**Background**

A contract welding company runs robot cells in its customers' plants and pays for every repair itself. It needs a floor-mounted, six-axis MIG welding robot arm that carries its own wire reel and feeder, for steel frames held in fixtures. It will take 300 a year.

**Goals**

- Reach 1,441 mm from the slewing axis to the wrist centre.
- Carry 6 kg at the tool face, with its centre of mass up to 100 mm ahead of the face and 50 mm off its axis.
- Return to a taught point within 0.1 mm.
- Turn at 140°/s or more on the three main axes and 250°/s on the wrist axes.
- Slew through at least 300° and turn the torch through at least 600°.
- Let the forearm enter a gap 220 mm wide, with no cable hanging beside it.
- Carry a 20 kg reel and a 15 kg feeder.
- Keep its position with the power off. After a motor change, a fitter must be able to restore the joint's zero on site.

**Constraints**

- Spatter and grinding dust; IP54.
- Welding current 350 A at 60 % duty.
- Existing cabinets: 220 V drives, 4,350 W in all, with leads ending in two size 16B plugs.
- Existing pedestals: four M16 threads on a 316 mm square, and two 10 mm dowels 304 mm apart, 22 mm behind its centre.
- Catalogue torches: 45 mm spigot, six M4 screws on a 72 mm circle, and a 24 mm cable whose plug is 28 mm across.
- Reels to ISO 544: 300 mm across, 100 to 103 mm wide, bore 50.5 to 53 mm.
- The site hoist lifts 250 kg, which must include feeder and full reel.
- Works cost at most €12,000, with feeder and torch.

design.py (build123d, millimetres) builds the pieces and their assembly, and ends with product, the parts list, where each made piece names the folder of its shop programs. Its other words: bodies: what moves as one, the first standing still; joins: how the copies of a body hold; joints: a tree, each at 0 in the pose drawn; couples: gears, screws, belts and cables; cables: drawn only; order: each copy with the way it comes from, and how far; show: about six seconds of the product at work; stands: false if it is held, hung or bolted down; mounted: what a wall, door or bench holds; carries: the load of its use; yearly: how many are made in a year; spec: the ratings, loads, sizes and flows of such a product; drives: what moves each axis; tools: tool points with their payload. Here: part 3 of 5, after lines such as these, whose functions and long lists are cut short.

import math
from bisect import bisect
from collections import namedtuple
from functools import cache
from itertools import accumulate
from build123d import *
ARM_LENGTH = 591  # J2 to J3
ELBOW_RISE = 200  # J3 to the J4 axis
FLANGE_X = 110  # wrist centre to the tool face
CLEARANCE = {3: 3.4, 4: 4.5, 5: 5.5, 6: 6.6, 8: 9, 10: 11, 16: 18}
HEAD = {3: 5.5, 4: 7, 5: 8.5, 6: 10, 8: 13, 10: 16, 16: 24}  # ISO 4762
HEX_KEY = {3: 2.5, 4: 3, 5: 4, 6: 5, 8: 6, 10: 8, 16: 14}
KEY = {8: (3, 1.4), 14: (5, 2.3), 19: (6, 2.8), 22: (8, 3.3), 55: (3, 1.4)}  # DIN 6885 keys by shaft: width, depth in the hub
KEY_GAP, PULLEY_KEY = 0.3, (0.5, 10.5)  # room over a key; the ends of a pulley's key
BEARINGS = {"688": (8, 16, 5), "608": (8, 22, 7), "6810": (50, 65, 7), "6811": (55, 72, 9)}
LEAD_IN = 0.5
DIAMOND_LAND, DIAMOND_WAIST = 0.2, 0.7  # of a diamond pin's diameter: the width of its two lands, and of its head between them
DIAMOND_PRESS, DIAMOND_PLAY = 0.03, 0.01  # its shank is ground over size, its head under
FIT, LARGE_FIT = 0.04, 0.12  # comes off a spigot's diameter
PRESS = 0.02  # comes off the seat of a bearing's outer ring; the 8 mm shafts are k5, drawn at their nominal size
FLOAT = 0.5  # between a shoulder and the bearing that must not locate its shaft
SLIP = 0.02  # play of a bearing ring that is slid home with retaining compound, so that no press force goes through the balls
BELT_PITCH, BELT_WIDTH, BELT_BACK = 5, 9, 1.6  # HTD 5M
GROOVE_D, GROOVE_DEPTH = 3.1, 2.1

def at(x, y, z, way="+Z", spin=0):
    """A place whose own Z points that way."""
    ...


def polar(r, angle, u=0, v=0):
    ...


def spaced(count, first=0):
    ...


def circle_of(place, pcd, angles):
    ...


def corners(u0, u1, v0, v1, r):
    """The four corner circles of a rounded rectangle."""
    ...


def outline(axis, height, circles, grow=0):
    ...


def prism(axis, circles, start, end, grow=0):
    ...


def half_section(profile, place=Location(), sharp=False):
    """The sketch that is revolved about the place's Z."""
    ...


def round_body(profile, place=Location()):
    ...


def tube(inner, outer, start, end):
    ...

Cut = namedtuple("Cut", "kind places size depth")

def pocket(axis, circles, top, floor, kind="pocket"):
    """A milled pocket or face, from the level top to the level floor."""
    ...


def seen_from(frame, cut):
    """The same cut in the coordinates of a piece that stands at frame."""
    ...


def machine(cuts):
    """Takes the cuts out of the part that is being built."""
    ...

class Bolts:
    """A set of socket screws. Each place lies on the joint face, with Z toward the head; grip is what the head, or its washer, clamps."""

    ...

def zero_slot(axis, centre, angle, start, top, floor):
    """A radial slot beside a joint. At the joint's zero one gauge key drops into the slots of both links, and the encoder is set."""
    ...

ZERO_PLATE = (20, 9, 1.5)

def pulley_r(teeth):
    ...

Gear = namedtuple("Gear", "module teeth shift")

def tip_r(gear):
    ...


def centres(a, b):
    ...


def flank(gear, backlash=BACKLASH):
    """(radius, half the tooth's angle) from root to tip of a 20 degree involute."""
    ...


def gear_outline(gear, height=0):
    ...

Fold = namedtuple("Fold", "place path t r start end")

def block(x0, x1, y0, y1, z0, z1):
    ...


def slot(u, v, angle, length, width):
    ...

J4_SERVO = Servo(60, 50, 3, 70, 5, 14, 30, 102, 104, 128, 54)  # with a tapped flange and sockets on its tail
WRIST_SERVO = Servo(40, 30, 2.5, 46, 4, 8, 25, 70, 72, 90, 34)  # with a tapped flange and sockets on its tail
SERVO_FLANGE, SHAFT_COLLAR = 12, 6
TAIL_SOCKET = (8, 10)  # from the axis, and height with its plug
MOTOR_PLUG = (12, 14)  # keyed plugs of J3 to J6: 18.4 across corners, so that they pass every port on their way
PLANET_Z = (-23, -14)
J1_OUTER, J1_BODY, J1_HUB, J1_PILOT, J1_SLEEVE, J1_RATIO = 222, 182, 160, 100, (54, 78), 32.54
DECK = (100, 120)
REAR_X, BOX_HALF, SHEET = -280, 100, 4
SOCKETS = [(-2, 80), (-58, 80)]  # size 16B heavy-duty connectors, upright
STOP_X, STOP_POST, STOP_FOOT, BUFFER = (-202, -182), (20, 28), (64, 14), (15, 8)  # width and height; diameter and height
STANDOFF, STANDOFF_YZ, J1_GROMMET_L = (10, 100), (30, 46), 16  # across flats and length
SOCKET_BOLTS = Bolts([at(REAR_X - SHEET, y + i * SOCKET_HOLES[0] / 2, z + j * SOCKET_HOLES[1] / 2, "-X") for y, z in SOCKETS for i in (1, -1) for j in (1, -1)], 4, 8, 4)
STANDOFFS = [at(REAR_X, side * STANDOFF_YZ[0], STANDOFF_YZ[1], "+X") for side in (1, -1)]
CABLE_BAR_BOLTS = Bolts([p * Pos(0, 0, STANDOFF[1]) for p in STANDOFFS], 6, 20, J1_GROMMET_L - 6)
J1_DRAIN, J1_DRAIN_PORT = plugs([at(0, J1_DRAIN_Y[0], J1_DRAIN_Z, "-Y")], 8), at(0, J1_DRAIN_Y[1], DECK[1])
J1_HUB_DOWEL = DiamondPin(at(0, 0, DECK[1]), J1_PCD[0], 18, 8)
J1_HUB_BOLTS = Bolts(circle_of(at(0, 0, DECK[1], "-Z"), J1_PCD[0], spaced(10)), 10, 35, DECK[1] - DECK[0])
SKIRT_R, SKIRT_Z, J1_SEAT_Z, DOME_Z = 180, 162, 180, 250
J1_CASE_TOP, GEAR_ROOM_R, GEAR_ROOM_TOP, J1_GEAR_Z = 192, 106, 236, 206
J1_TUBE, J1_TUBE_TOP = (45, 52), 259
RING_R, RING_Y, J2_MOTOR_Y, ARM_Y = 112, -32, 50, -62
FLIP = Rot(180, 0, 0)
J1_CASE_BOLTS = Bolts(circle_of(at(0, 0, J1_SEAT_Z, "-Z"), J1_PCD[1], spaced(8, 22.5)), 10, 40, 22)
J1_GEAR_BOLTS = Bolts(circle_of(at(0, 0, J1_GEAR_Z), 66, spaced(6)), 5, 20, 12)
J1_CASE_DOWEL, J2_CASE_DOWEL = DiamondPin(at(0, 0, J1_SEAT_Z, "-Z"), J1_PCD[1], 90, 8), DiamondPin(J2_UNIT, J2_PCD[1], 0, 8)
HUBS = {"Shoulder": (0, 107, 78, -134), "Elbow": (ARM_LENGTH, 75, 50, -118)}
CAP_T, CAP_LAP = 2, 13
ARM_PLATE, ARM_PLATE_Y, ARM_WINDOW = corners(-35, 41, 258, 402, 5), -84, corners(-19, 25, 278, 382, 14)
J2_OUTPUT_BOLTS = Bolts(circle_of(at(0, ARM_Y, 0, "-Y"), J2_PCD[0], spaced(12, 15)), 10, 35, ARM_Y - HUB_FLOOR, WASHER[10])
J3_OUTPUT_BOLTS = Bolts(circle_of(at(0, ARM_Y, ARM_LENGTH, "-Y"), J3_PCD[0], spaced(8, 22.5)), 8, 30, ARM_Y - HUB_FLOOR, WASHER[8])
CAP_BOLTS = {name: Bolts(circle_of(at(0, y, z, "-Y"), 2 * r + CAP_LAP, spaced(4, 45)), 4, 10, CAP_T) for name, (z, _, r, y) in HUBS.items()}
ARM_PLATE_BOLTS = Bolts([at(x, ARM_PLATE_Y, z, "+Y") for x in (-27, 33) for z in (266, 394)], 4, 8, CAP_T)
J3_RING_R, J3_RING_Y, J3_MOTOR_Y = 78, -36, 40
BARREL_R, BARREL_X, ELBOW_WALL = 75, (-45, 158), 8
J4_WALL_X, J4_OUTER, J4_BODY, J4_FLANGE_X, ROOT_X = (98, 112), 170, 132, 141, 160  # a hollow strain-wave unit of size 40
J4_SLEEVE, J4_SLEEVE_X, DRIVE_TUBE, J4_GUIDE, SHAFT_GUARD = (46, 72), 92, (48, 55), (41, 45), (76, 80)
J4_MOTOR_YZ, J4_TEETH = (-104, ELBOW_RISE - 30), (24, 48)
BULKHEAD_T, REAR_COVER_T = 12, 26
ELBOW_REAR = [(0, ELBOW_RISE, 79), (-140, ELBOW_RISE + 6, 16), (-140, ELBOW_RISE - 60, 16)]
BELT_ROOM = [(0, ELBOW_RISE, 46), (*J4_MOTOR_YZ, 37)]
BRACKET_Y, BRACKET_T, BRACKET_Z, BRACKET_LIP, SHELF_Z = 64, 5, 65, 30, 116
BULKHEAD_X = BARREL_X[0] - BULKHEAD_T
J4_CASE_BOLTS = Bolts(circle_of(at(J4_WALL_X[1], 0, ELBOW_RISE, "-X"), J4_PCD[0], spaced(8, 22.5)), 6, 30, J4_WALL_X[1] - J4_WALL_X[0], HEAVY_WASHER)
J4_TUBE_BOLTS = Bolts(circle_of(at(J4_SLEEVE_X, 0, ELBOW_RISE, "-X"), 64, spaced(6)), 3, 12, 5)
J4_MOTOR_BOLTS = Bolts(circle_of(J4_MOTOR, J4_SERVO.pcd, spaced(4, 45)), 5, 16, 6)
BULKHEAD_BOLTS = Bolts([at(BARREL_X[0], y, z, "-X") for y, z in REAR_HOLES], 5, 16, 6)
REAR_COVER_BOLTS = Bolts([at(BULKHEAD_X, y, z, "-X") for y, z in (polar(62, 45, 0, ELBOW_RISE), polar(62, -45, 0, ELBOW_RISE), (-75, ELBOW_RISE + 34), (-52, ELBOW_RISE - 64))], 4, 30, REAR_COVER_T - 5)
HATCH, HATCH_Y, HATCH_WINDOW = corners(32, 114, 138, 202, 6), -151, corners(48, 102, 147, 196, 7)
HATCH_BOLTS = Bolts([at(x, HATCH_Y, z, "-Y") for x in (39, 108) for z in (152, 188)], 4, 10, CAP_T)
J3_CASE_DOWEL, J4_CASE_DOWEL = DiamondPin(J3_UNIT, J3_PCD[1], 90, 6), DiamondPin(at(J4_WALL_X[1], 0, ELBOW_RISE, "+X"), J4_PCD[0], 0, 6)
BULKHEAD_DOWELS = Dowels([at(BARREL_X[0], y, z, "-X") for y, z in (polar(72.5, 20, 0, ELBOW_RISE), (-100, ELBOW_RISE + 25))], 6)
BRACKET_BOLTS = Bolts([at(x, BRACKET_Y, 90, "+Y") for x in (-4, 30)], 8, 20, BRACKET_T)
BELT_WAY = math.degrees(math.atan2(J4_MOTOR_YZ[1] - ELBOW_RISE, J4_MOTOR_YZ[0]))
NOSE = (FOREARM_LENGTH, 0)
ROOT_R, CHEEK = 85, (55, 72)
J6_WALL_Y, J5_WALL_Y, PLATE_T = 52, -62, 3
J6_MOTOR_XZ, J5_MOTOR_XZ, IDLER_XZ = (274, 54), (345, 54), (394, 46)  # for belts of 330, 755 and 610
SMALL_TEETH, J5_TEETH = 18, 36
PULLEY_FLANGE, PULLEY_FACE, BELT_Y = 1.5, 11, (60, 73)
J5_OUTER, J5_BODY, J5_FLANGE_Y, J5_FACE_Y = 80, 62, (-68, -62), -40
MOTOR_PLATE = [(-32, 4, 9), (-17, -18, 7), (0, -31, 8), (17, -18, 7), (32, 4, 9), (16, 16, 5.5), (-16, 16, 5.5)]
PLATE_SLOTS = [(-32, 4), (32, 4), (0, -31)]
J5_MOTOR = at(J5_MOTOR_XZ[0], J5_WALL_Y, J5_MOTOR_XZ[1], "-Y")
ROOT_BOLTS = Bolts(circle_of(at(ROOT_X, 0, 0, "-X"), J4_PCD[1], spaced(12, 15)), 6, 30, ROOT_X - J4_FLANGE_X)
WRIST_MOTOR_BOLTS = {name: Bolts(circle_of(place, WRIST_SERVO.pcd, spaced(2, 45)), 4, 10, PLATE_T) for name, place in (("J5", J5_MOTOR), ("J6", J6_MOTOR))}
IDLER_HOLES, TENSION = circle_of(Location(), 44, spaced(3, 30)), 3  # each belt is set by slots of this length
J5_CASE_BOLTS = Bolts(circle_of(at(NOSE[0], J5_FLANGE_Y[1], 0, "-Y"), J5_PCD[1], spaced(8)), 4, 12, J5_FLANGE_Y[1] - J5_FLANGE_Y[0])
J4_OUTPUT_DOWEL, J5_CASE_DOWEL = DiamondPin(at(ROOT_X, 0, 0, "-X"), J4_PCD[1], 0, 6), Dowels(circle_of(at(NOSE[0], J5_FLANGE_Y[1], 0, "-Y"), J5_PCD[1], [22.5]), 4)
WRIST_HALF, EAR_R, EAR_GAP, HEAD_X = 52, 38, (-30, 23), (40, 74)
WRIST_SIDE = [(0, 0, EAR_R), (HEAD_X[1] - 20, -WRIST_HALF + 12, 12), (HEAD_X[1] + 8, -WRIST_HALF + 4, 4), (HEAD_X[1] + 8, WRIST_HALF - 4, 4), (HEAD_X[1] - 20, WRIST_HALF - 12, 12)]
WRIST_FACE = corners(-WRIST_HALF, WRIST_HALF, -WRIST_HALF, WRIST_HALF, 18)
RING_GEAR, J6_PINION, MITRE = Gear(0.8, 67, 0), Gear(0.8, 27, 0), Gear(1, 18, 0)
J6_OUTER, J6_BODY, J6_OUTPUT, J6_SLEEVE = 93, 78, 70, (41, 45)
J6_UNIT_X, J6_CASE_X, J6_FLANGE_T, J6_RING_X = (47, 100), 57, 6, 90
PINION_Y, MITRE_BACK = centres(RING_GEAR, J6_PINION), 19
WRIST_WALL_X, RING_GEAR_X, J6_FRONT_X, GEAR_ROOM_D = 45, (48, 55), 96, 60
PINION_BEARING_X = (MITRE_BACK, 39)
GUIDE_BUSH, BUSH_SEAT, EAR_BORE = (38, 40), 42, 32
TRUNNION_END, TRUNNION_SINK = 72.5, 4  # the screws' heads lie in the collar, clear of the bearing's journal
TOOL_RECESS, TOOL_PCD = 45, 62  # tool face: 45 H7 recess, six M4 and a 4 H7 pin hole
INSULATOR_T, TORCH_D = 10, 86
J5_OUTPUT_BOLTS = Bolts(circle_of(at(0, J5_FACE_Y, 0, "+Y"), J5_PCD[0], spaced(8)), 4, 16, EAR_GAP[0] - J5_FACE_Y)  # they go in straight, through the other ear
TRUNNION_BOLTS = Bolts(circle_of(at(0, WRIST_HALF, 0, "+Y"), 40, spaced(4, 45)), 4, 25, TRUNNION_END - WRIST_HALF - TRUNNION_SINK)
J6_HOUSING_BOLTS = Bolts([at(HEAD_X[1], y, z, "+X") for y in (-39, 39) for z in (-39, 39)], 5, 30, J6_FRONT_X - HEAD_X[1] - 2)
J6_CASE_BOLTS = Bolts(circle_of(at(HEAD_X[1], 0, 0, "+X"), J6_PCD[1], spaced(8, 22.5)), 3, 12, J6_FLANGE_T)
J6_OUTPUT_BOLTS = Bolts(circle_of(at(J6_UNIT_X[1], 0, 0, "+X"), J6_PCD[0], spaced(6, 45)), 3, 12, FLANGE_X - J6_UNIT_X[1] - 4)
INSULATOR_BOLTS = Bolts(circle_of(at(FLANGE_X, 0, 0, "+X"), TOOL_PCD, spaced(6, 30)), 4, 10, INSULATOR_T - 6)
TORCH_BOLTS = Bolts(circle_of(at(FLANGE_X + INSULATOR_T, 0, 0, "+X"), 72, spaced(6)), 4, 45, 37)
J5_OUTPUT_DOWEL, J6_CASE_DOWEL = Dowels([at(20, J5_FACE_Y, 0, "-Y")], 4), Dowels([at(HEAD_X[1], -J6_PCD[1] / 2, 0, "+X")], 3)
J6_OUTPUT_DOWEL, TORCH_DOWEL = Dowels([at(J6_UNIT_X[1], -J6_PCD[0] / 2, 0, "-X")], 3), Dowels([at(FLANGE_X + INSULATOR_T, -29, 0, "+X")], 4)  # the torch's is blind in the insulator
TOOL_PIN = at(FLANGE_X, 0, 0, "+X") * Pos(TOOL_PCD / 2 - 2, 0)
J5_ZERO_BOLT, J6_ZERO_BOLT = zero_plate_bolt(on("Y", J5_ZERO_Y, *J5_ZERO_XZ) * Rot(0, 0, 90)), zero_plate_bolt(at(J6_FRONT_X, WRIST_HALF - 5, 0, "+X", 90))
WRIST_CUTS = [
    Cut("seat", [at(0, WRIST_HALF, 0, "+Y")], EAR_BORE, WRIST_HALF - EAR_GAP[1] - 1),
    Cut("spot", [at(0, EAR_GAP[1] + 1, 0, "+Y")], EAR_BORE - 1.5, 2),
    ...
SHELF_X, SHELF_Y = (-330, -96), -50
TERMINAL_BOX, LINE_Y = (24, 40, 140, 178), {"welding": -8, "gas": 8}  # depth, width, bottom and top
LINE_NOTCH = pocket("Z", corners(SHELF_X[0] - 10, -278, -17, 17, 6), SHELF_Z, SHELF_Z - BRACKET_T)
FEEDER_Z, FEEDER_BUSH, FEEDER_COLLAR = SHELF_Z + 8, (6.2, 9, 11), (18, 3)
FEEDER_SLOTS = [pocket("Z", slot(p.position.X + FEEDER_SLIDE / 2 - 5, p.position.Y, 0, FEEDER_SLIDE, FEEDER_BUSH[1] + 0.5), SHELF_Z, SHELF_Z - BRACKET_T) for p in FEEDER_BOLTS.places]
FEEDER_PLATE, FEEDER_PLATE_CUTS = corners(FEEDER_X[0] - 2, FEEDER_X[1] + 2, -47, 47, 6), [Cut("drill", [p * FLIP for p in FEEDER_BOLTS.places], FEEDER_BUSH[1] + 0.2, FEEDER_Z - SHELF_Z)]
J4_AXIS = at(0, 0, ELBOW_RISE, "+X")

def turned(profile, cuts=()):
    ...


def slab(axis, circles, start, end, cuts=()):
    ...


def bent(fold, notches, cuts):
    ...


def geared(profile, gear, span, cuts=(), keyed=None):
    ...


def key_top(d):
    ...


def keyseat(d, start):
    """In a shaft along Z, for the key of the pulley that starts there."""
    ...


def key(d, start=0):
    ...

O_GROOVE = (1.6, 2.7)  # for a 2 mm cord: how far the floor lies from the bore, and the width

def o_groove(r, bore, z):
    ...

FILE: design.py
# ---------------------------------------------------------------- lower arm


def arm_cap(name):
    z, _, r, y = HUBS[name]
    return slab("Y", [(0, z, r + CAP_LAP)], y - CAP_T, y, [CAP_BOLTS[name].clear()])


def make_shoulder_cap():
    return arm_cap("Shoulder")


def make_elbow_cap():
    return arm_cap("Elbow")


def make_arm_plate():
    return slab("Y", ARM_PLATE, ARM_PLATE_Y, ARM_PLATE_Y + CAP_T, [ARM_PLATE_BOLTS.clear()])


# ---------------------------------------------------------------- pulleys

# Teeth, bore, diameter and length of the boss, set screw and its length. A key carries the torque, and the set screw bears on the key
Pulley = namedtuple("Pulley", "teeth bore boss boss_l m length")
PULLEYS = {
    "J4 motor": Pulley(J4_TEETH[0], J4_SERVO.shaft, 20, 0.5, 4, 6),
    "J4": Pulley(J4_TEETH[1], DRIVE_TUBE[1], 59, 4.5, 4, 6),
    "Small": Pulley(SMALL_TEETH, WRIST_SERVO.shaft, 10.5, 0.5, 4, 5),
    "J5": Pulley(J5_TEETH, WRIST_SERVO.shaft, 12, 0.5, 4, 5),
}
PULLEY_END = PULLEY_FLANGE + PULLEY_FACE


def pulley_profile(p):
    r = pulley_r(p.teeth)
    return [(p.bore / 2, -p.boss_l, 0.3), (p.boss / 2, -p.boss_l, 0), (p.boss / 2, 0), (r + 2.2, 0, 0.3), (r + 2.2, PULLEY_FLANGE, 0.3), (r, PULLEY_FLANGE), (r, PULLEY_END, 0.3), (p.bore / 2, PULLEY_END, 0.3)]


def groove(p, angle):
    r = pulley_r(p.teeth) - GROOVE_DEPTH + GROOVE_D / 2
    return [(*polar(r, angle), GROOVE_D / 2), (*polar(r + 3, angle), GROOVE_D / 2)]


def set_screw_place(p):
    return at(key_top(p.bore) + p.length, 0, PULLEY_FLANGE + PULLEY_FACE / 2, "+X")


def pulley_cuts(p):
    top, thread = pulley_r(p.teeth), min(pulley_r(p.teeth), p.bore / 2 + 9)
    z = set_screw_place(p).position.Z
    access = [Cut("drill", [at(top, 0, z, "+X")], CLEARANCE[p.m], top - thread)] if top > thread else []
    return [*access, Cut("tap through", [at(thread, 0, z, "+X")], p.m, thread - p.bore / 2 + 1)]


def pulley(name):
    p = PULLEYS[name]
    with BuildPart() as part:
        revolve(half_section(pulley_profile(p)), Axis.Z)
        add([prism("Z", groove(p, a), PULLEY_FLANGE, PULLEY_END) for a in spaced(p.teeth)], mode=Mode.SUBTRACT)
        width, depth = KEY[p.bore]
        add(block(0, p.bore / 2 + depth, -width / 2, width / 2, -p.boss_l, PULLEY_END), mode=Mode.SUBTRACT)
        machine(pulley_cuts(p))
    return part.part


def make_j4_motor_pulley():
    return pulley("J4 motor")


def make_j4_pulley():
    return pulley("J4")


def make_small_pulley():
    return pulley("Small")


def make_j5_pulley():
    return pulley("J5")


# ---------------------------------------------------------------- elbow

J4_BEARING_X = BARREL_X[0] - BEARINGS["6811"][2]
J4_BELT_X = J4_BEARING_X - PULLEYS["J4"].boss_l
REAR_END_X, REAR_COVER_FLOOR = BULKHEAD_X - REAR_COVER_T, 4
bore, journal = DRIVE_TUBE[0] / 2, DRIVE_TUBE[1] / 2

DRIVE_TUBE_PROFILE = [(bore, J4_BELT_X - PULLEY_END), (journal - FIT, J4_BELT_X - PULLEY_END), (journal - FIT, J4_BEARING_X), (journal - SLIP / 2, J4_BEARING_X + LEAD_IN), (journal - SLIP / 2, BARREL_X[0] + FLOAT), (28.5, BARREL_X[0] + FLOAT, 0.3), (28.5, J4_SLEEVE_X - 5), (J4_SLEEVE[1] / 2, J4_SLEEVE_X - 5), (J4_SLEEVE[1] / 2, J4_SLEEVE_X), (27 - FIT / 2, J4_SLEEVE_X), (27 - FIT / 2, J4_SLEEVE_X + 3), (bore, J4_SLEEVE_X + 3)]
DRIVE_TUBE_CUTS = [seen_from(J4_AXIS, J4_TUBE_BOLTS.clear()), keyseat(DRIVE_TUBE[1], J4_BELT_X - sum(PULLEY_KEY))]
BULKHEAD_CUTS = [
    Cut("seat", [at(BARREL_X[0], 0, ELBOW_RISE, "+X")], BEARINGS["6811"][1] - PRESS, BEARINGS["6811"][2]),
    Cut("spot", [at(J4_BEARING_X, 0, ELBOW_RISE, "+X")], 67, J4_BEARING_X - BULKHEAD_X),
    Cut("spot", [at(BARREL_X[0], *J4_MOTOR_YZ, "+X")], J4_SERVO.spigot + 4, BULKHEAD_T),
    *(pocket("X", slot(p.position.Y, p.position.Z, BELT_WAY, TENSION, 10), BULKHEAD_X, p.position.X) for p in J4_MOTOR_BOLTS.heads),  # the motor slides to tension its belt
    *(pocket("X", slot(p.position.Y, p.position.Z, BELT_WAY, TENSION, CLEARANCE[5]), p.position.X, BARREL_X[0]) for p in J4_MOTOR_BOLTS.heads),
    BULKHEAD_BOLTS.sunk(BULKHEAD_T - BULKHEAD_BOLTS.grip),
    BULKHEAD_BOLTS.clear(),
    REAR_COVER_BOLTS.tapped(BULKHEAD_T),
    BULKHEAD_DOWELS.mate(),
]
CLIP_R, CLIP_T, CLIP_REACH = 6.5, 0.8, 15.5  # holds the wrist motors' leads where they enter J4
LEAD_CLIP = at(REAR_END_X, 62, ELBOW_RISE - 12, "-X")
CLIP_BOLT = Bolts([LEAD_CLIP], 4, 8, 2 * CLIP_T)
REAR_COVER_CUTS = [CLIP_BOLT.tapped(), pocket("X", BELT_ROOM, BULKHEAD_X, REAR_END_X + REAR_COVER_FLOOR), Cut("spot", [at(REAR_END_X, 0, ELBOW_RISE, "-X")], J4_GUIDE[1] + 3, REAR_COVER_FLOOR), REAR_COVER_BOLTS.sunk(5), REAR_COVER_BOLTS.clear()]
J4_GUIDE_X, SHAFT_GUARD_X = (REAR_END_X - 3, ROOT_X + 20), (BARREL_X[0] + 1, J4_WALL_X[1] - 1)
web_y, shelf_z = BRACKET_Y + BRACKET_T / 2, SHELF_Z - BRACKET_T / 2
BRACKET = Fold(at(0, 0, 0, "+X"), [(web_y + BRACKET_LIP, BRACKET_Z), (web_y, BRACKET_Z), (web_y, shelf_z), (SHELF_Y, shelf_z)], BRACKET_T, 1.5 * BRACKET_T, SHELF_X[0], 44)  # the lip stiffens the web
# The web alone carries the feeder past the elbow's rear cover. Where the shelf ends, a round relief runs out into the web's edge
RELIEF_R, RELIEF_RUN, web_top = 6, 30, SHELF_Z - BRACKET_T - BRACKET.r - 1
relief_x, notch_end = SHELF_X[1] + RELIEF_R, BRACKET.end + RELIEF_R
SHELF_NOTCH = [(relief_x, web_top, RELIEF_R), (relief_x + RELIEF_RUN, web_top - RELIEF_RUN, -RELIEF_RUN), (notch_end, web_top + RELIEF_R, RELIEF_R), (notch_end, SHELF_Z + RELIEF_R, RELIEF_R), (relief_x, SHELF_Z + RELIEF_R, RELIEF_R)]
# Two clips under the shelf keep the welding lead and the gas hose in the middle, away from the plane of the lower arm
LINE_CLIP_X = -150
LINE_CLIPS = {"welding": at(LINE_CLIP_X, LINE_Y["welding"] - CLIP_REACH, SHELF_Z - BRACKET_T, "-Z"), "gas": at(LINE_CLIP_X, LINE_Y["gas"] + CLIP_REACH, SHELF_Z - BRACKET_T, "-Z", 180)}
LINE_CLIP_BOLTS = Bolts(list(LINE_CLIPS.values()), 4, 6, 2 * CLIP_T)
# The wrist motors have a harness of their own, plugged in behind the elbow: the rear cover and the J4 belt come off over its four plugs
JUNCTION_X, JUNCTION_T, JUNCTION_Y = -56, 2, BRACKET_Y + BRACKET_T
JUNCTION = Fold(Location(), [(JUNCTION_X + 32, JUNCTION_Y + JUNCTION_T / 2), (JUNCTION_X - JUNCTION_T / 2, JUNCTION_Y + JUNCTION_T / 2), (JUNCTION_X - JUNCTION_T / 2, JUNCTION_Y + 53)], JUNCTION_T, JUNCTION_T, 76, 124)
JUNCTION_BOLTS = Bolts([at(JUNCTION_X + x, JUNCTION_Y, 90, "+Y") for x in (12, 26)], 4, 8, JUNCTION_T)
WRIST_SOCKETS = {f"{joint} {kind}": at(JUNCTION_X, JUNCTION_Y + y, z, "-X") for kind, z in (("power", 112), ("encoder", 88)) for joint, y in (("J5", 41), ("J6", 17))}
M12_PANEL, M12_NUT, M12_BACK, M12_FRONT, M12_THREAD, M12_LENGTH = 16, (19, 3), 20, 12, 8, 42  # the socket's panel thread is M16 x 1.5
M12_PLUG = [(0, 0), (7.5, 0), (7.5, 12), (6.5, 12), (6.5, 32), (4, M12_LENGTH), (0, M12_LENGTH)]
BRACKET_CUTS = [BRACKET_BOLTS.clear(), *FEEDER_SLOTS, LINE_NOTCH, LINE_CLIP_BOLTS.tapped(BRACKET_T), JUNCTION_BOLTS.tapped(BRACKET_T)]


def make_drive_tube():
    return turned(DRIVE_TUBE_PROFILE, DRIVE_TUBE_CUTS)


def make_shaft_guard():  # keeps the leads in the elbow off the drive tube
    return turned([(r, z, 0) for r, z in tube(*SHAFT_GUARD, *SHAFT_GUARD_X)])


def make_hatch():
    return slab("Y", HATCH, HATCH_Y - CAP_T, HATCH_Y, [HATCH_BOLTS.clear()])


def make_bulkhead():
    return slab("X", ELBOW_REAR, BULKHEAD_X, BARREL_X[0], BULKHEAD_CUTS)


def make_rear_cover():
    return slab("X", ELBOW_REAR, REAR_END_X, BULKHEAD_X, REAR_COVER_CUTS)


J4_GUIDE_PROFILE = [(J4_GUIDE[0] / 2, J4_GUIDE_X[0], 0.8), (J4_GUIDE[1] / 2, J4_GUIDE_X[0], 0.3), (J4_GUIDE[1] / 2, ROOT_X), (J4_GUIDE[1] / 2 - 0.03, ROOT_X + 1), (J4_GUIDE[1] / 2 - 0.03, J4_GUIDE_X[1]), (J4_GUIDE[0] / 2, J4_GUIDE_X[1], 0.8)]


def make_j4_guide_tube():
    return turned(J4_GUIDE_PROFILE)


def make_feeder_bracket():
    return bent(BRACKET, [prism("Y", SHELF_NOTCH, -60, 80)], BRACKET_CUTS)


def make_junction_plate():
    return bent(JUNCTION, [], [JUNCTION_BOLTS.clear(), Cut("spot", [p * FLIP for p in WRIST_SOCKETS.values()], M12_PANEL + 0.3, JUNCTION_T)])


def make_feeder_insulator():
    return slab("Z", FEEDER_PLATE, SHELF_Z, FEEDER_Z, FEEDER_PLATE_CUTS)


# ---------------------------------------------------------------- forearm

MOTOR_PLATE_CUTS = [Cut("spot", [at(0, 0, PLATE_T)], WRIST_SERVO.spigot + 0.3, PLATE_T), seen_from(J5_MOTOR, WRIST_MOTOR_BOLTS["J5"].clear()), *(pocket("Z", slot(u, v, 0, TENSION, CLEARANCE[4]), PLATE_T, 0) for u, v in PLATE_SLOTS)]
IDLER_Z = (-20, BELT_Y[0] - PULLEYS["Small"].boss_l - J6_WALL_Y)
SMALL_BEARING = BEARINGS["688"]
seat_r, seat_l = (SMALL_BEARING[1] - PRESS / 2) / 2, SMALL_BEARING[2]
IDLER_SEAT_PROFILE = [(seat_r, IDLER_Z[0]), (11, IDLER_Z[0]), (11, 0), (28, 0), (28, PLATE_T), (11, PLATE_T), (11, IDLER_Z[1]), (seat_r, IDLER_Z[1]), (seat_r, IDLER_Z[1] - seat_l), (7, IDLER_Z[1] - seat_l, 0), (7, IDLER_Z[0] + seat_l, 0), (seat_r, IDLER_Z[0] + seat_l)]
IDLER_SEAT_CUTS = [pocket("Z", slot(p.position.X, p.position.Y, 0, TENSION, CLEARANCE[4]), PLATE_T, 0) for p in IDLER_HOLES]  # the seat slides to tension the long belt
SHAFT_R, BELT_END = SMALL_BEARING[0] / 2, BELT_Y[1] + PULLEY_END
IDLER_SHAFT_PROFILE = [(0, IDLER_Z[0] - 3), (5.25, IDLER_Z[0] - 3), (5.25, IDLER_Z[0], 0), (SHAFT_R, IDLER_Z[0]), (SHAFT_R, BELT_END - J6_WALL_Y), (0, BELT_END - J6_WALL_Y)]
IDLER_SHAFT_CUTS = [keyseat(2 * SHAFT_R, y - J6_WALL_Y) for y in BELT_Y]


def make_motor_plate():
    return slab("Z", MOTOR_PLATE, 0, PLATE_T, MOTOR_PLATE_CUTS)


def make_idler_seat():
    return turned(IDLER_SEAT_PROFILE, IDLER_SEAT_CUTS)


def make_idler_shaft():
    return turned(IDLER_SHAFT_PROFILE, IDLER_SHAFT_CUTS)


# ---------------------------------------------------------------- wrist

J5_AXIS, J6_AXIS, PINION_AXIS = at(0, 0, 0, "+Y"), at(0, 0, 0, "+X"), at(0, PINION_Y, 0, "+X")
INPUT_AXIS = at(0, 0, 0, "+Y", 180 / MITRE.teeth)
_, bearing_d, bearing_l = BEARINGS["608"]
INPUT_BEARING_Y, J5_BEARING_Y, input_r = (PINION_Y + MITRE_BACK, TRUNNION_END - bearing_l), CHEEK[1] - 11, (bearing_d - PRESS / 2) / 2
MITRE_PIN, MITRE_PIN_Z = (3, 14), 14.5
TRUNNION_PROFILE = [(11.5, WRIST_HALF - 2.5), (EAR_BORE / 2 - FIT / 2, WRIST_HALF - 2.5), (EAR_BORE / 2 - FIT / 2, WRIST_HALF), (25 + PRESS / 2, WRIST_HALF), (25 + PRESS / 2, J5_BEARING_Y + 7 + FLOAT), (27, J5_BEARING_Y + 7 + FLOAT, 0), (27, TRUNNION_END), (input_r, TRUNNION_END), (input_r, INPUT_BEARING_Y[1]), (9.5, INPUT_BEARING_Y[1], 0), (9.5, INPUT_BEARING_Y[0] + bearing_l, 0), (input_r, INPUT_BEARING_Y[0] + bearing_l), (input_r, INPUT_BEARING_Y[0] - 1), (11.5, INPUT_BEARING_Y[0] - 2)]
TRUNNION_CUTS = [seen_from(J5_AXIS, cut) for cut in (TRUNNION_BOLTS.sunk(TRUNNION_SINK), TRUNNION_BOLTS.clear())]
INPUT_SHAFT_PROFILE = [(0, PINION_Y + 8), (SHAFT_R, PINION_Y + 8), (SHAFT_R, BELT_END), (0, BELT_END)]
INPUT_SHAFT_CUTS = [Cut("drill", [at(SHAFT_R, 0, PINION_Y + MITRE_PIN_Z, "+X")], MITRE_PIN[0], 2 * SHAFT_R), keyseat(2 * SHAFT_R, BELT_Y[1])]
J6_PINION_X, pinion_foot = (RING_GEAR_X[0] - 0.5, RING_GEAR_X[1] + 0.5), PINION_BEARING_X[1] + bearing_l
PINION_JOURNAL = 2 * SHAFT_R + 0.007  # k5
J6_PINION_PROFILE = [(0, 8), (PINION_JOURNAL / 2, 8), (PINION_JOURNAL / 2, pinion_foot), (6, pinion_foot, 0), (6, J6_PINION_X[0]), (tip_r(J6_PINION), J6_PINION_X[0], 0), (tip_r(J6_PINION), J6_PINION_X[1], 0.3), (0, J6_PINION_X[1])]
J6_PINION_CUTS = [Cut("drill", [at(SHAFT_R + 0.1, 0, MITRE_PIN_Z, "+X")], MITRE_PIN[0], 2 * SHAFT_R + 0.2), Cut("tap", [at(0, 0, J6_PINION_X[1])], 4, 6)]  # the thread takes a puller
SPACER_PROFILE = tube(19, bearing_d - 0.1, PINION_BEARING_X[0] + bearing_l, PINION_BEARING_X[1])
GEAR_CAP_PROFILE = [(0, EAR_GAP[1] + 1), (EAR_BORE / 2 + 0.035, EAR_GAP[1] + 1, 0.3), (EAR_BORE / 2 + 0.035, EAR_GAP[1] + 3.5, 0), (0, EAR_GAP[1] + 3.5)]
bush_r, bush_seat, bush_collar, bush_end = GUIDE_BUSH[1] / 2, BUSH_SEAT / 2 + 0.035, WRIST_WALL_X + 1.2, FLANGE_X - 5
SEAL_LEAD = (1.8, 0.5)  # the bush is hardened to 50 HRC and plunge-ground for the seal's lip, and a 15 degree cone leads the lip on
GUIDE_BUSH_PROFILE = [(GUIDE_BUSH[0] / 2, HEAD_X[0] - 4, 1.2), (bush_seat, HEAD_X[0] - 4, 0.3), (bush_seat, WRIST_WALL_X), (23, WRIST_WALL_X, 0), (23, bush_collar, 0.3), (bush_r, bush_collar), (bush_r, bush_end - SEAL_LEAD[0]), (bush_r - SEAL_LEAD[1], bush_end), (GUIDE_BUSH[0] / 2, bush_end, 0.2)]
J6_SEAL = (40, 47, 4)  # in the tool flange, on the guide bush: it shuts the gear room on the bore's side
RING_GEAR_BORE = J6_SLEEVE[1] - 0.04  # shrunk on the reducer's input
RING_GEAR_PROFILE = [(RING_GEAR_BORE / 2, RING_GEAR_X[0]), (tip_r(RING_GEAR), RING_GEAR_X[0], 0.3), (tip_r(RING_GEAR), RING_GEAR_X[1], 0.3), (RING_GEAR_BORE / 2, RING_GEAR_X[1])]
seal_end = J6_UNIT_X[1] + J6_SEAL[2]
FLANGE_PROFILE = [(J6_OUTPUT / 2, J6_FRONT_X + 1), (41, J6_FRONT_X + 1), (41, FLANGE_X), (TOOL_RECESS / 2, FLANGE_X), (TOOL_RECESS / 2, FLANGE_X - 5), (21, FLANGE_X - 5, 0), (21, seal_end, 0), (J6_SEAL[1] / 2, seal_end), (J6_SEAL[1] / 2, J6_UNIT_X[1]), (J6_OUTPUT / 2, J6_UNIT_X[1])]
FLANGE_CUTS = [seen_from(J6_AXIS, cut) for cut in (J6_OUTPUT_BOLTS.sunk(4), J6_OUTPUT_BOLTS.clear(), J6_OUTPUT_DOWEL.seat(), INSULATOR_BOLTS.tapped(10), Cut("ream", [TOOL_PIN], 4, 6), zero_slot("X", (0, 0), 90, 38, FLANGE_X, FLANGE_X - 8))]
J6_HOUSING_CUTS = [
    Cut("spot", [at(HEAD_X[1], 0, 0, "-X")], J6_OUTER + 2, J6_FLANGE_T + 4),
    Cut("seat", [at(HEAD_X[1] + J6_FLANGE_T + 4, 0, 0, "-X")], J6_BODY, J6_FRONT_X - HEAD_X[1] - J6_FLANGE_T - 4),
    J6_HOUSING_BOLTS.sunk(2),
    J6_HOUSING_BOLTS.clear(),
    zero_slot("X", (0, 0), 90, 43, J6_FRONT_X, J6_FRONT_X - 3),
    J6_ZERO_BOLT.tapped(),
]
TORCH_X = FLANGE_X + INSULATOR_T
INSULATOR_PROFILE = [(20, FLANGE_X - 4), (TOOL_RECESS / 2 - 0.03, FLANGE_X - 4), (TOOL_RECESS / 2 - 0.03, FLANGE_X), (42, FLANGE_X), (42, TORCH_X), (TOOL_RECESS / 2, TORCH_X), (TOOL_RECESS / 2, TORCH_X - 3.5), (20, TORCH_X - 3.5)]
INSULATOR_CUTS = [seen_from(J6_AXIS, cut) for cut in (INSULATOR_BOLTS.sunk(6), INSULATOR_BOLTS.clear(), TORCH_BOLTS.tapped(INSULATOR_T), TORCH_DOWEL.seat(), Cut("drill", [TOOL_PIN * Pos(0, 0, INSULATOR_T)], 4.1, INSULATOR_T))]
EAR_SLOT = corners(-EAR_R - 14, HEAD_X[0], *EAR_GAP, 10.5)


def make_wrist_housing():
    with BuildPart() as part:
        extrude(outline("Y", -WRIST_HALF, WRIST_SIDE), 2 * WRIST_HALF, dir=(0, 1, 0))
        add(prism("X", WRIST_FACE, -EAR_R - 1, HEAD_X[1]), mode=Mode.INTERSECT)
        add(prism("Z", EAR_SLOT, -60, 60), mode=Mode.SUBTRACT)
        machine(WRIST_CUTS)
    return part.part


def make_zero_plate():
    length, width, t = ZERO_PLATE
    with BuildPart() as part:
        with BuildSketch():
            RectangleRounded(length, width, 2)
            Circle(CLEARANCE[3] / 2, mode=Mode.SUBTRACT)
            with Locations((0, width / 2)):
                RegularPolygon(1, 4, mode=Mode.SUBTRACT)
        extrude(amount=t)
    return part.part


def make_j6_housing():
    return slab("X", WRIST_FACE, HEAD_X[1], J6_FRONT_X, J6_HOUSING_CUTS)


def make_trunnion():
    return turned(TRUNNION_PROFILE, TRUNNION_CUTS)


def make_j6_input_shaft():
    return turned(INPUT_SHAFT_PROFILE, INPUT_SHAFT_CUTS)


def make_j6_pinion():
    return geared(J6_PINION_PROFILE, J6_PINION, J6_PINION_X, J6_PINION_CUTS)


def make_bearing_spacer():
    return turned(SPACER_PROFILE)


def make_gear_cap():
    return turned(GEAR_CAP_PROFILE)


def make_guide_bush():
    return turned(GUIDE_BUSH_PROFILE)


def make_ring_gear():
    return geared(RING_GEAR_PROFILE, RING_GEAR, RING_GEAR_X)


def make_tool_flange():
    return turned(FLANGE_PROFILE, FLANGE_CUTS)


def make_insulator():
    return turned(INSULATOR_PROFILE, INSULATOR_CUTS)


# ================================================================ bought parts


def hexagon(across, start, end):
    return Solid.extrude(Face(Wire.make_polygon([(*polar(across / math.sqrt(3), a), start) for a in spaced(6)])), (0, 0, end - start))


@cache
def cap_screw(m, length):  # ISO 4762
    with BuildPart() as part:
        revolve(half_section([(0, -length), (m / 2, -length, 0.1 * m), (m / 2, 0), (HEAD[m] / 2, 0, 0), (HEAD[m] / 2, m, 0.09 * m), (0, m)]), Axis.Z)
        add(hexagon(HEX_KEY[m], 0.45 * m, m), mode=Mode.SUBTRACT)
    return part.part


@cache
def set_screw(m, length):  # ISO 4026
    with BuildPart() as part:
        revolve(half_section([(0, -length), (m / 2, -length, 0.12 * m), (m / 2, 0, 0), (0, 0)]), Axis.Z)
        add(hexagon(m / 2, -0.4 * length, 0), mode=Mode.SUBTRACT)
    return part.part


@cache
def plain_ring(inner, outer, width):
    with BuildPart() as part:
        revolve(half_section(tube(inner, outer, 0, width), sharp=True), Axis.Z)
    return part.part


def inner_ring(name):
    bore, outer, width = BEARINGS[name]
    return plain_ring(bore, round(bore + 0.32 * (outer - bore), 1), width)


def outer_ring(name):  # with the rolling elements and seals
    bore, outer, width = BEARINGS[name]
    split = round(bore + 0.32 * (outer - bore), 1) / 2 + 0.05
    land = outer / 2 - 0.16 * (outer - bore)
    return bearing_race(split, land, outer / 2, width)


@cache
def bearing_race(split, land, outer, width):
    return turned([(split, 0.3, 0), (land, 0.3), (land, 0, 0), (outer, 0, 0.3), (outer, width, 0.3), (land, width, 0), (land, width - 0.3), (split, width - 0.3, 0)])


def shaft_seal(shaft, outer, width):  # DIN 3760
    r, R = shaft / 2, outer / 2
    t, lip = min(1.5, width / 4), width / 2.8
    return turned([(r + 0.5, 0, 0), (R, 0), (R, width), (R - t, width, 0), (R - t, t), (r + lip, t), (r + lip, width - 1, 0), (r + 0.8, width - 1, 0), (r - 0.15, width - lip), (r + 0.5, 0.43 * width)])


def o_ring(bore, cord=2):
    """As it lies in its groove, in a bore of that size."""
    with BuildPart() as part:
        Torus(bore / 2 - O_GROOVE[0] + cord / 2, cord / 2)
    return part.part


def make_v_ring():  # VA-45; its lip runs on the floor of the rear cover
    r, floor = J4_GUIDE[1] / 2, REAR_END_X + REAR_COVER_FLOOR
    return turned([(r - 0.6, floor + 2.5, 0), (r + 4.4, floor - 0.2, 0), (r + 5, floor + 0.6, 0), (r + 1.6, floor + 2.9), (r + 5, floor + 3.3, 0), (r + 4, floor + 7, 0), (r - 0.6, floor + 7, 0)])


def make_lock_nut():  # ISO 7040 M10
    with BuildPart() as part:
        add(hexagon(16, 0, 8.4))
        revolve(half_section([(0, 8.4), (7.5, 8.4, 0), (7.5, 11.4, 1), (0, 11.4)]), Axis.Z)
        Cylinder(5, 30, mode=Mode.SUBTRACT)
    return part.part


def p_clip(r):
    loop = at(0, -CLIP_REACH, r + CLIP_T, "+X")
    with BuildPart() as part:
        add(block(-6, 6, -CLIP_REACH, 6, 0, 2 * CLIP_T))
        add(round_body(tube(0, 2 * (r + CLIP_T), -6, 6), loop))
        add(round_body(tube(0, 2 * r, -6, 6), loop), mode=Mode.SUBTRACT)
        Cylinder(CLEARANCE[4] / 2, 6, mode=Mode.SUBTRACT)
    return part.part


def nut(m, across, height):
    with BuildPart() as part:
        add(hexagon(across, 0, height))
        Cylinder(m / 2, 3 * height, mode=Mode.SUBTRACT)
    return part.part


STANDOFF_THREAD = seen_from(STANDOFFS[0], CABLE_BAR_BOLTS.tapped()._replace(places=CABLE_BAR_BOLTS.places[:1]))


def make_standoff():
    m = CABLE_BAR_BOLTS.m
    with BuildPart() as part:
        add(hexagon(STANDOFF[0], 0, STANDOFF[1]))
        revolve(half_section([(0, -m), (m / 2, -m), (m / 2, 0, 0), (0, 0)]), Axis.Z)
        machine([STANDOFF_THREAD])
    return part.part


def make_earth_lug():  # DIN 46234 6-6
    with BuildPart() as part:
        add(prism("Z", [(0, 0, 5.5), (-10, 0, 3)], 0, 1))
        add(round_body([(0, 10), (3, 10), (3, 16), (0, 16)], at(0, 0, 3, "-X")))
        Cylinder(3.25, 4, mode=Mode.SUBTRACT)
    return part.part


@cache
def dowel_pin(d, length):  # ISO 2338
    return turned([(0, 0), (d / 2, 0, 0.1 * d), (d / 2, length, 0.1 * d), (0, length)])


@cache
def diamond_pin(d, length):  # a round shank, a grinding undercut, and a g6 head whose lands lie along Y
    waist, apex = DIAMOND_WAIST * d / 2, d / 2 / (1 - DIAMOND_LAND / DIAMOND_WAIST)
    half, shank, neck, head = length / 2, (d + DIAMOND_PRESS) / 2, 0.3 * d, (d - DIAMOND_PLAY) / 2
    with BuildPart() as part:
        add(turned([(0, 0), (shank, 0, 0.1 * d), (shank, half), (neck, half), (neck, half + 0.5), (head, half + 0.5), (head, length, 0.1 * d), (0, length)]))
        with BuildSketch(Plane.XY.offset(half)):
            Circle(d)
            Polygon((waist, 0), (0, apex), (-waist, 0), (0, -apex), mode=Mode.SUBTRACT)
        extrude(amount=half, mode=Mode.SUBTRACT)
    return part.part


def make_pulley_key():  # DIN 6885 A 3 x 3 x 10, as it lies in an 8 mm shaft
    with BuildPart() as part:
        add(key(2 * SHAFT_R))
    return part.part


def make_stop_buffer():
    return turned([(0, -8), (2, -8), (2, 0), (BUFFER[0] / 2, 0, 0), (BUFFER[0] / 2, BUFFER[1], 1.5), (0, BUFFER[1])])


def make_feeder_bush():
    (bore, d, length), (collar, t) = FEEDER_BUSH, FEEDER_COLLAR
    return turned([(bore / 2, -t - length, 0), (d / 2, -t - length), (d / 2, -t), (collar / 2, -t), (collar / 2, 0), (bore / 2, 0, 0)])


def rotor_profile(s, play=0):
    """Shaft, magnet core, brake disc and encoder disc inside a servo motor."""
    journal, core, end = s.shaft / 2 + 2.5 + play, 0.26 * s.frame + 5 * play, -s.length
    spans = [(-0.56 * s.length, -0.14 * s.length, core), (-0.70 * s.length, -0.66 * s.length, 0.3 * s.frame + 5 * play), (end + 0.1 * s.length, end + 0.12 * s.length, 0.3 * s.cap + 5 * play)]
    points = [(journal, SHAFT_COLLAR)]
    for low, high, r in spans:
        points += [(journal, high + 5 * play), (r, high + 5 * play), (r, low - 5 * play), (journal, low - 5 * play)]
    return [*points, (journal, end + 5 - play), (0, end + 5 - play)]


def sockets(s):
    """Where the power and the encoder plug sit on a large servo."""
    return at(s.frame / 2 + 12, 0, -0.56 * s.length, "+X"), at(s.cap / 2 + 8, 0, -s.length + 22, "+X")


def side_sockets(s):
    """The same on the elbow's servo."""
    return [at(s.frame / 2 + 3, 0, z, "+X") for z in (-0.45 * s.length, -s.length + 16)]


def motor_holes(s):
    places = circle_of(Location(), s.pcd, spaced(4, 45))
    return Cut("drill", places, CLEARANCE[s.screw], SERVO_FLANGE) if s.frame >= 80 else Cut("tap through", places, s.screw, SERVO_FLANGE)


def stator(s):
    half, (w, h) = s.frame / 2, MOTOR_PLUG
    motor_plug = block(-w / 2, w / 2, -h / 2, h / 2, 0, TAIL_SOCKET[1])
    with BuildPart() as part:
        extrude(outline("Z", 0, corners(-half, half, -half, half, 0.06 * s.frame)), s.square, dir=(0, 0, -1))
        extrude(Face(Wire.make_polygon([(*polar(half * 1.03, a), -s.square) for a in spaced(8, 22.5)])), s.barrel - s.square, dir=(0, 0, -1))  # brake housing
        add([prism("Z", [(*polar(s.pcd / 2, a), HEAD[s.screw] / 2 + 1.5), (*polar(s.pcd, a), 0.22 * s.frame)], -s.barrel, -SERVO_FLANGE) for a in spaced(4, 45)], mode=Mode.SUBTRACT)
        revolve(half_section([(0, -s.length), (s.cap / 2, -s.length, 0.05 * s.cap), (s.cap / 2, -s.barrel, 0), (0, -s.barrel)]), Axis.Z)  # encoder cap
        revolve(half_section([(0, 0), (s.spigot / 2 - FIT / 2, 0, 0), (s.spigot / 2 - FIT / 2, s.spigot_h), (0, s.spigot_h)]), Axis.Z)
        if s.frame > 100:
            for place, (base, d) in zip(sockets(s), ((36, 24), (24, 16))):
                add(place * prism("Z", corners(-base / 2, base / 2, -base / 2, base / 2, 3), -22, 0))
                add(round_body([(0, 0), (d / 2, 0), (d / 2, 10), (0, 10)], place))
        elif s.frame > 60:
            for place in side_sockets(s):
                add([place * block(-10, 10, -10, 10, -14, 0), place * motor_plug])
        else:
            add([at(x, 0, -s.length, "-Z") * motor_plug for x in (-TAIL_SOCKET[0], TAIL_SOCKET[0])])  # keyed plugs: power and brake, encoder
        if s.frame > 100:
            head = round_body([(0, 0), (4, 0), (4, -4), (3, -5), (0, -5)])
            add([p * head for p in circle_of(Pos(0, 0, -s.barrel), s.cap + 12, spaced(4, 60))])  # screws of the encoder cap
            for a in spaced(4, 45):  # tie screws, beside the flange's
                boss = Pos(*polar(0.5 * s.frame, a + 13), -s.square)
                add([boss * round_body(tube(0, 12, 0, s.square - SERVO_FLANGE)), boss * head])
        add(round_body([(0, SHAFT_COLLAR), *rotor_profile(s, 0.06)]), mode=Mode.SUBTRACT)
        machine([motor_holes(s)])
    return part.part


def end_thread(p):
    return Cut("tap", [at(0, 0, 35)], p.m, 14)


def rotor(s, p=None):
    with BuildPart() as part:
        r = s.shaft / 2 - 0.005
        add(round_body([(0, s.shaft_l), (r - LEAD_IN, s.shaft_l), (r, s.shaft_l - LEAD_IN), (r, SHAFT_COLLAR), *rotor_profile(s)]))
        if p:
            width = KEY[s.shaft][0]
            add(prism("X", [(0, 9 + width / 2, width / 2 - 0.01), (0, 31 - width / 2, width / 2 - 0.01)], 5, key_top(s.shaft)))  # DIN 6885 key
            machine([end_thread(p)])
        else:
            add(key(s.shaft, s.shaft_l - 13 if s is WRIST_SERVO else 14))
    return part.part


def angled_plug(thread, d, rise, reach):
    with BuildPart() as part:
        revolve(half_section([(thread / 2, 0), (d / 2 + 2, 0), (d / 2 + 2, 16, 1), (d / 2 - 1, 16), (d / 2 - 1, 22), (d / 2, 22), (d / 2, rise + d / 2, 0.25 * d), (0, rise + d / 2), (0, 10), (thread / 2, 10)]), Axis.Z)
        add(round_body([(0, 0), (d / 2 - 2, 0), (d / 2 - 2, reach - 14), (d / 2, reach - 14), (d / 2, reach - 2), (d / 2 - 2, reach), (0, reach)], at(0, 0, rise - 2, "+X")))
    return part.part


POWER_PLUG, ENCODER_PLUG = (24, 30, 52, 44), (16, 20, 28, 34)


def cycloid_case(c, unit, bolts, dowel):
    r, bore = c.spigot / 2 - LARGE_FIT / 2, c.output / 2 + 0.05
    profile = [(bore, -c.spigot_l), (r, -c.spigot_l, 1), *o_groove(r, c.spigot, -7), (r, 0), (c.outer / 2, 0), (c.outer / 2, c.flange), (c.body / 2, c.flange), (c.body / 2, c.face - 3), (bore, c.face - 3)]
    return turned(profile, [seen_from(unit, bolts.clear()), seen_from(unit, dowel.mate())])


def cranks(c):
    return circle_of(Location(), 2 * centres(c.pinion, c.planet), spaced(c.planets))


def cycloid_output(c, threads, pin_hole):
    profile = [(12, -12), (c.output / 2, -12), (c.output / 2, c.face), (c.pilot / 2 - FIT / 2, c.face), (c.pilot / 2 - FIT / 2, c.face + 6), (0, c.face + 6), (0, 0), (12, 0)]
    return turned(profile, [threads, pin_hole, Cut("drill", [p * Pos(0, 0, -12) * FLIP for p in cranks(c)], 14.06, 18.1)])


def crank_gear(c):
    with BuildPart() as part:
        extrude(gear_outline(c.planet, PLANET_Z[0]), PLANET_Z[1] - PLANET_Z[0], dir=(0, 0, 1))
        revolve(half_section([(0, PLANET_Z[1]), (9, PLANET_Z[1]), (9, -12.1), (7, -12.1), (7, 6), (0, 6)], sharp=True), Axis.Z)
    return part.part


J2_CARRIER, J3_CARRIER = at(0, RING_Y, 0, "-Y"), at(0, J3_RING_Y, ARM_LENGTH, "-Y")

J2_THREADS, J3_THREADS = seen_from(J2_CARRIER, J2_OUTPUT_BOLTS.tapped()), seen_from(J3_CARRIER, J3_OUTPUT_BOLTS.tapped())
J1_RING_Z, J1_WEB_Z = J1_SEAT_Z + 6, J1_CASE_TOP - 4


def make_j1_reducer_hub():
    low, bore = DECK[1], J1_SLEEVE[1] / 2 + 0.05
    return turned([(J1_TUBE[1] / 2, low - 6), (J1_PILOT / 2 - FIT / 2, low - 6), (J1_PILOT / 2 - FIT / 2, low), (J1_HUB / 2, low), (J1_HUB / 2, J1_WEB_Z - 0.1), (bore + 8, J1_WEB_Z - 0.1), (bore + 8, J1_SEAT_Z - 0.1), (bore, J1_SEAT_Z - 0.1), (bore, low + 2), (J1_TUBE[1] / 2, low + 2)], [J1_HUB_BOLTS.tapped(), J1_HUB_DOWEL.mate(), Cut("drill", [J1_DRAIN_PORT * FLIP], 6, 40)])


def make_j1_reducer_case():
    r, bore, low = J1_BODY / 2 - LARGE_FIT / 2, J1_HUB / 2 + 0.05, J1_SEAT_Z - J1_CASE_BOLTS.grip
    return turned([(bore, DECK[1] + 4), (r, DECK[1] + 4), (r, low), (J1_OUTER / 2, low), (J1_OUTER / 2, J1_SEAT_Z), (r, J1_SEAT_Z), *o_groove(r, J1_BODY, J1_RING_Z), (r, J1_CASE_TOP, 1), (J1_SLEEVE[1] / 2 + 0.05, J1_CASE_TOP), (J1_SLEEVE[1] / 2 + 0.05, J1_WEB_Z), (bore, J1_WEB_Z)], [J1_CASE_BOLTS.clear(), J1_CASE_DOWEL.mate()])


def make_j1_reducer_input():
    bore, r, low = J1_SLEEVE[0] / 2, J1_SLEEVE[1] / 2, DECK[1] + 2.1
    return turned([(bore, low), (r, low), (r, J1_SEAT_Z), (r + 8, J1_SEAT_Z), (r + 8, J1_WEB_Z - 0.1), (r, J1_WEB_Z - 0.1), (r, J1_GEAR_Z), (bore, J1_GEAR_Z)], [J1_GEAR_BOLTS.tapped()])


J4_CASE_THREADS, J4_INPUT_THREADS = seen_from(J4_AXIS, J4_CASE_BOLTS.tapped()), seen_from(J4_AXIS, J4_TUBE_BOLTS.tapped())
J5_UNIT = at(NOSE[0], J5_FLANGE_Y[1], 0, "-Y")
J5_OUTPUT = at(0, J5_FLANGE_Y[1], 0, "-Y")
J5_THREADS = seen_from(J5_OUTPUT, J5_OUTPUT_BOLTS.tapped())


def make_j4_circular_spline():
    return turned(tube(J4_SLEEVE[1] + 0.1, J4_BODY - FIT, J4_WALL_X[1], 150), [J4_CASE_THREADS, seen_from(J4_AXIS, J4_CASE_DOWEL.mate())])


def make_j4_flexspline():  # with the outer ring of its crossed-roller bearing
    r, bore = J4_BODY / 2, J4_SLEEVE[0] / 2
    return turned([(r + 0.03, J4_FLANGE_X), (J4_OUTER / 2, J4_FLANGE_X), (J4_OUTER / 2, ROOT_X), (r - FIT / 2, ROOT_X), (r - FIT / 2, ROOT_X + 3.5), (bore, ROOT_X + 3.5), (bore, 150.1), (r + 0.03, 150.1)], [seen_from(J6_AXIS, cut) for cut in (ROOT_BOLTS.clear(), J4_OUTPUT_DOWEL.mate())])


def make_j4_wave_generator():
    bore, r = J4_SLEEVE[0] / 2, J4_SLEEVE[1] / 2
    return turned([(27, J4_SLEEVE_X), (r, J4_SLEEVE_X), (r, 150), (bore, 150), (bore, J4_SLEEVE_X + 3.5), (27, J4_SLEEVE_X + 3.5)], [J4_INPUT_THREADS])


def make_j5_circular_spline():
    r, flange = J5_BODY / 2 - FIT / 2, J5_CASE_BOLTS.grip
    return turned([(25.05, -18), (r, -18), (r, 0), (J5_OUTER / 2, 0), (J5_OUTER / 2, flange), (6.05, flange), (6.05, -2), (25.05, -2)], [seen_from(J5_UNIT, cut) for cut in (J5_CASE_BOLTS.clear(), J5_CASE_DOWEL.mate())])


def make_j5_flexspline():
    end = J5_FLANGE_Y[1] - J5_FACE_Y
    return turned([(0, end - 4), (6 - FIT / 2, end - 4), (6 - FIT / 2, end), (25, end), (25, -2.1), (20.1, -2.1), (20.1, -9.1), (0, -9.1)], [J5_THREADS, seen_from(J5_OUTPUT, J5_OUTPUT_DOWEL.mate())])


def make_j5_wave_generator():
    collar, end = BELT_Y[1] + J5_FLANGE_Y[1] - PULLEYS["J5"].boss_l, BELT_END + J5_FLANGE_Y[1]
    with BuildPart() as part:
        revolve(half_section([(0, -9), (20, -9), (20, -2.1), (6, -2.1), (6, collar), (SHAFT_R - 0.005, collar), (SHAFT_R - 0.005, end), (0, end)]), Axis.Z)
        add(key(2 * SHAFT_R, BELT_Y[1] + J5_FLANGE_Y[1]))
    return part.part


J6_THREADS, J6_CAM_X = seen_from(J6_AXIS, J6_OUTPUT_BOLTS.tapped()), (62, 72)


def make_j6_circular_spline():  # with the outer ring of its crossed-roller bearing
    r, bore, face_x = J6_BODY / 2 - FIT / 2, J6_OUTPUT / 2 + 0.03, HEAD_X[1] + J6_FLANGE_T
    profile = [(24.05, J6_CASE_X), (r, J6_CASE_X), (r, HEAD_X[1]), (J6_OUTER / 2, HEAD_X[1]), (J6_OUTER / 2, face_x), (r, face_x), *o_groove(r, J6_BODY, J6_RING_X), (r, J6_FRONT_X), (bore, J6_FRONT_X), (bore, J6_CAM_X[0] - 0.1), (24.05, J6_CAM_X[0] - 0.1)]
    return turned(profile, [seen_from(J6_AXIS, cut) for cut in (J6_CASE_BOLTS.clear(), J6_CASE_DOWEL.mate())])


def make_j6_flexspline():
    r, bore, end = J6_OUTPUT / 2 - FIT / 2, J6_SLEEVE[1] / 2 + 0.05, J6_UNIT_X[1]
    return turned([(30.1, J6_CAM_X[0]), (r, J6_CAM_X[0]), (r, end), (bore, end), (bore, J6_CAM_X[1] + 0.1), (30.1, J6_CAM_X[1] + 0.1)], [J6_THREADS, seen_from(J6_AXIS, J6_OUTPUT_DOWEL.mate())])


def make_j6_wave_generator():
    bore, r, (start, end) = J6_SLEEVE[0] / 2, J6_SLEEVE[1] / 2, J6_UNIT_X
    return turned([(bore, start), (r, start), (r, RING_GEAR_X[1]), (24, RING_GEAR_X[1], 0), (24, J6_CAM_X[0]), (30, J6_CAM_X[0]), (30, J6_CAM_X[1]), (r, J6_CAM_X[1]), (r, end - 1), (bore, end - 1)])


def make_mitre_gear():
    r, virtual = MITRE.teeth / 2, Gear(1, MITRE.teeth * math.sqrt(2), 0)
    side = [((r + (h := (v - virtual.teeth / 2) / math.sqrt(2))) / (r - h), t * math.sqrt(2)) for v, t in flank(virtual, 0.12)]
    rays = [polar(k, a + t) for a in spaced(MITRE.teeth) for k, t in [(k, -t) for k, t in side] + side[::-1]]
    with BuildPart() as part:
        loft([Face(Wire.make_polygon([(u * z, v * z, z) for u, v in rays])) for z in (5, 11)], ruled=True)
        add(round_body([(0, 6.9), (5.45, 6.9), (6.9, 5.45), (10, 8), (7.5, 10.5), (0, 10.5)]), mode=Mode.INTERSECT)
        revolve(half_section([(0, 10.5), (8, 10.5), (8, MITRE_BACK - 1), (5.25, MITRE_BACK - 1), (5.25, MITRE_BACK), (0, MITRE_BACK)], sharp=True), Axis.Z)
        Cylinder(SHAFT_R, 60, mode=Mode.SUBTRACT)
        machine([Cut("drill", [at(8, 0, MITRE_PIN_Z, "+X")], MITRE_PIN[0], 16)])
    return part.part


def belt(axis, start, wheels):
    """A toothed belt, drawn as the band behind its teeth."""
    circles = [(u, v, pulley_r(teeth)) for (u, v), teeth in wheels]
    with BuildPart() as part:
        add(prism(axis, circles, start, start + BELT_WIDTH, BELT_BACK))
        add(prism(axis, circles, start, start + BELT_WIDTH, 0.01), mode=Mode.SUBTRACT)
    return part.part


BELTS = {
    "J4 belt": ("X", J4_BELT_X - PULLEY_END + 1, [((0, ELBOW_RISE), J4_TEETH[1]), (J4_MOTOR_YZ, J4_TEETH[0])]),
    "J5 belt": ("Y", -BELT_END + 1, [(NOSE, J5_TEETH), (J5_MOTOR_XZ, SMALL_TEETH)]),
    "J6 motor belt": ("Y", BELT_Y[0] + PULLEY_FLANGE + 1, [(IDLER_XZ, SMALL_TEETH), (J6_MOTOR_XZ, SMALL_TEETH)]),
    "J6 belt": ("Y", BELT_Y[1] + PULLEY_FLANGE + 1, [(NOSE, SMALL_TEETH), (IDLER_XZ, SMALL_TEETH)]),
}
SOCKET_PLACES = [at(REAR_X - SHEET, y, z, "-X") for y, z in SOCKETS]
HOOD_END, POWER_CODE, SIGNAL_CODE = 132, (10, 30), (-10, 30)  # a coding pin lets each hood on to its own socket only


def socket(code):  # 16B bulkhead housing with its insert and latches
    with BuildPart() as part:
        extrude(outline("Z", 0, corners(-21.5, 21.5, -56.5, 56.5, 4)), 4)
        add(prism("Z", corners(-21.5, 21.5, -46, 46, 4), 4, 28))
        add(prism("Z", corners(-17, 17, -39, 39, 2), -16, 36))
        add(prism("Z", [(*code, 2.5)], 36, 44))
        for angle in (0, 180):  # sprung latches
            add([Rot(0, 0, angle) * block(-11, 11, 46.6, 47.8, 4, 40), Rot(0, 0, angle) * block(-11, 11, 45.9, 47, 35.05, 40)])
        machine([seen_from(SOCKET_PLACES[0], SOCKET_BOLTS.clear()._replace(places=SOCKET_BOLTS.heads[:4]))])
    return part.part
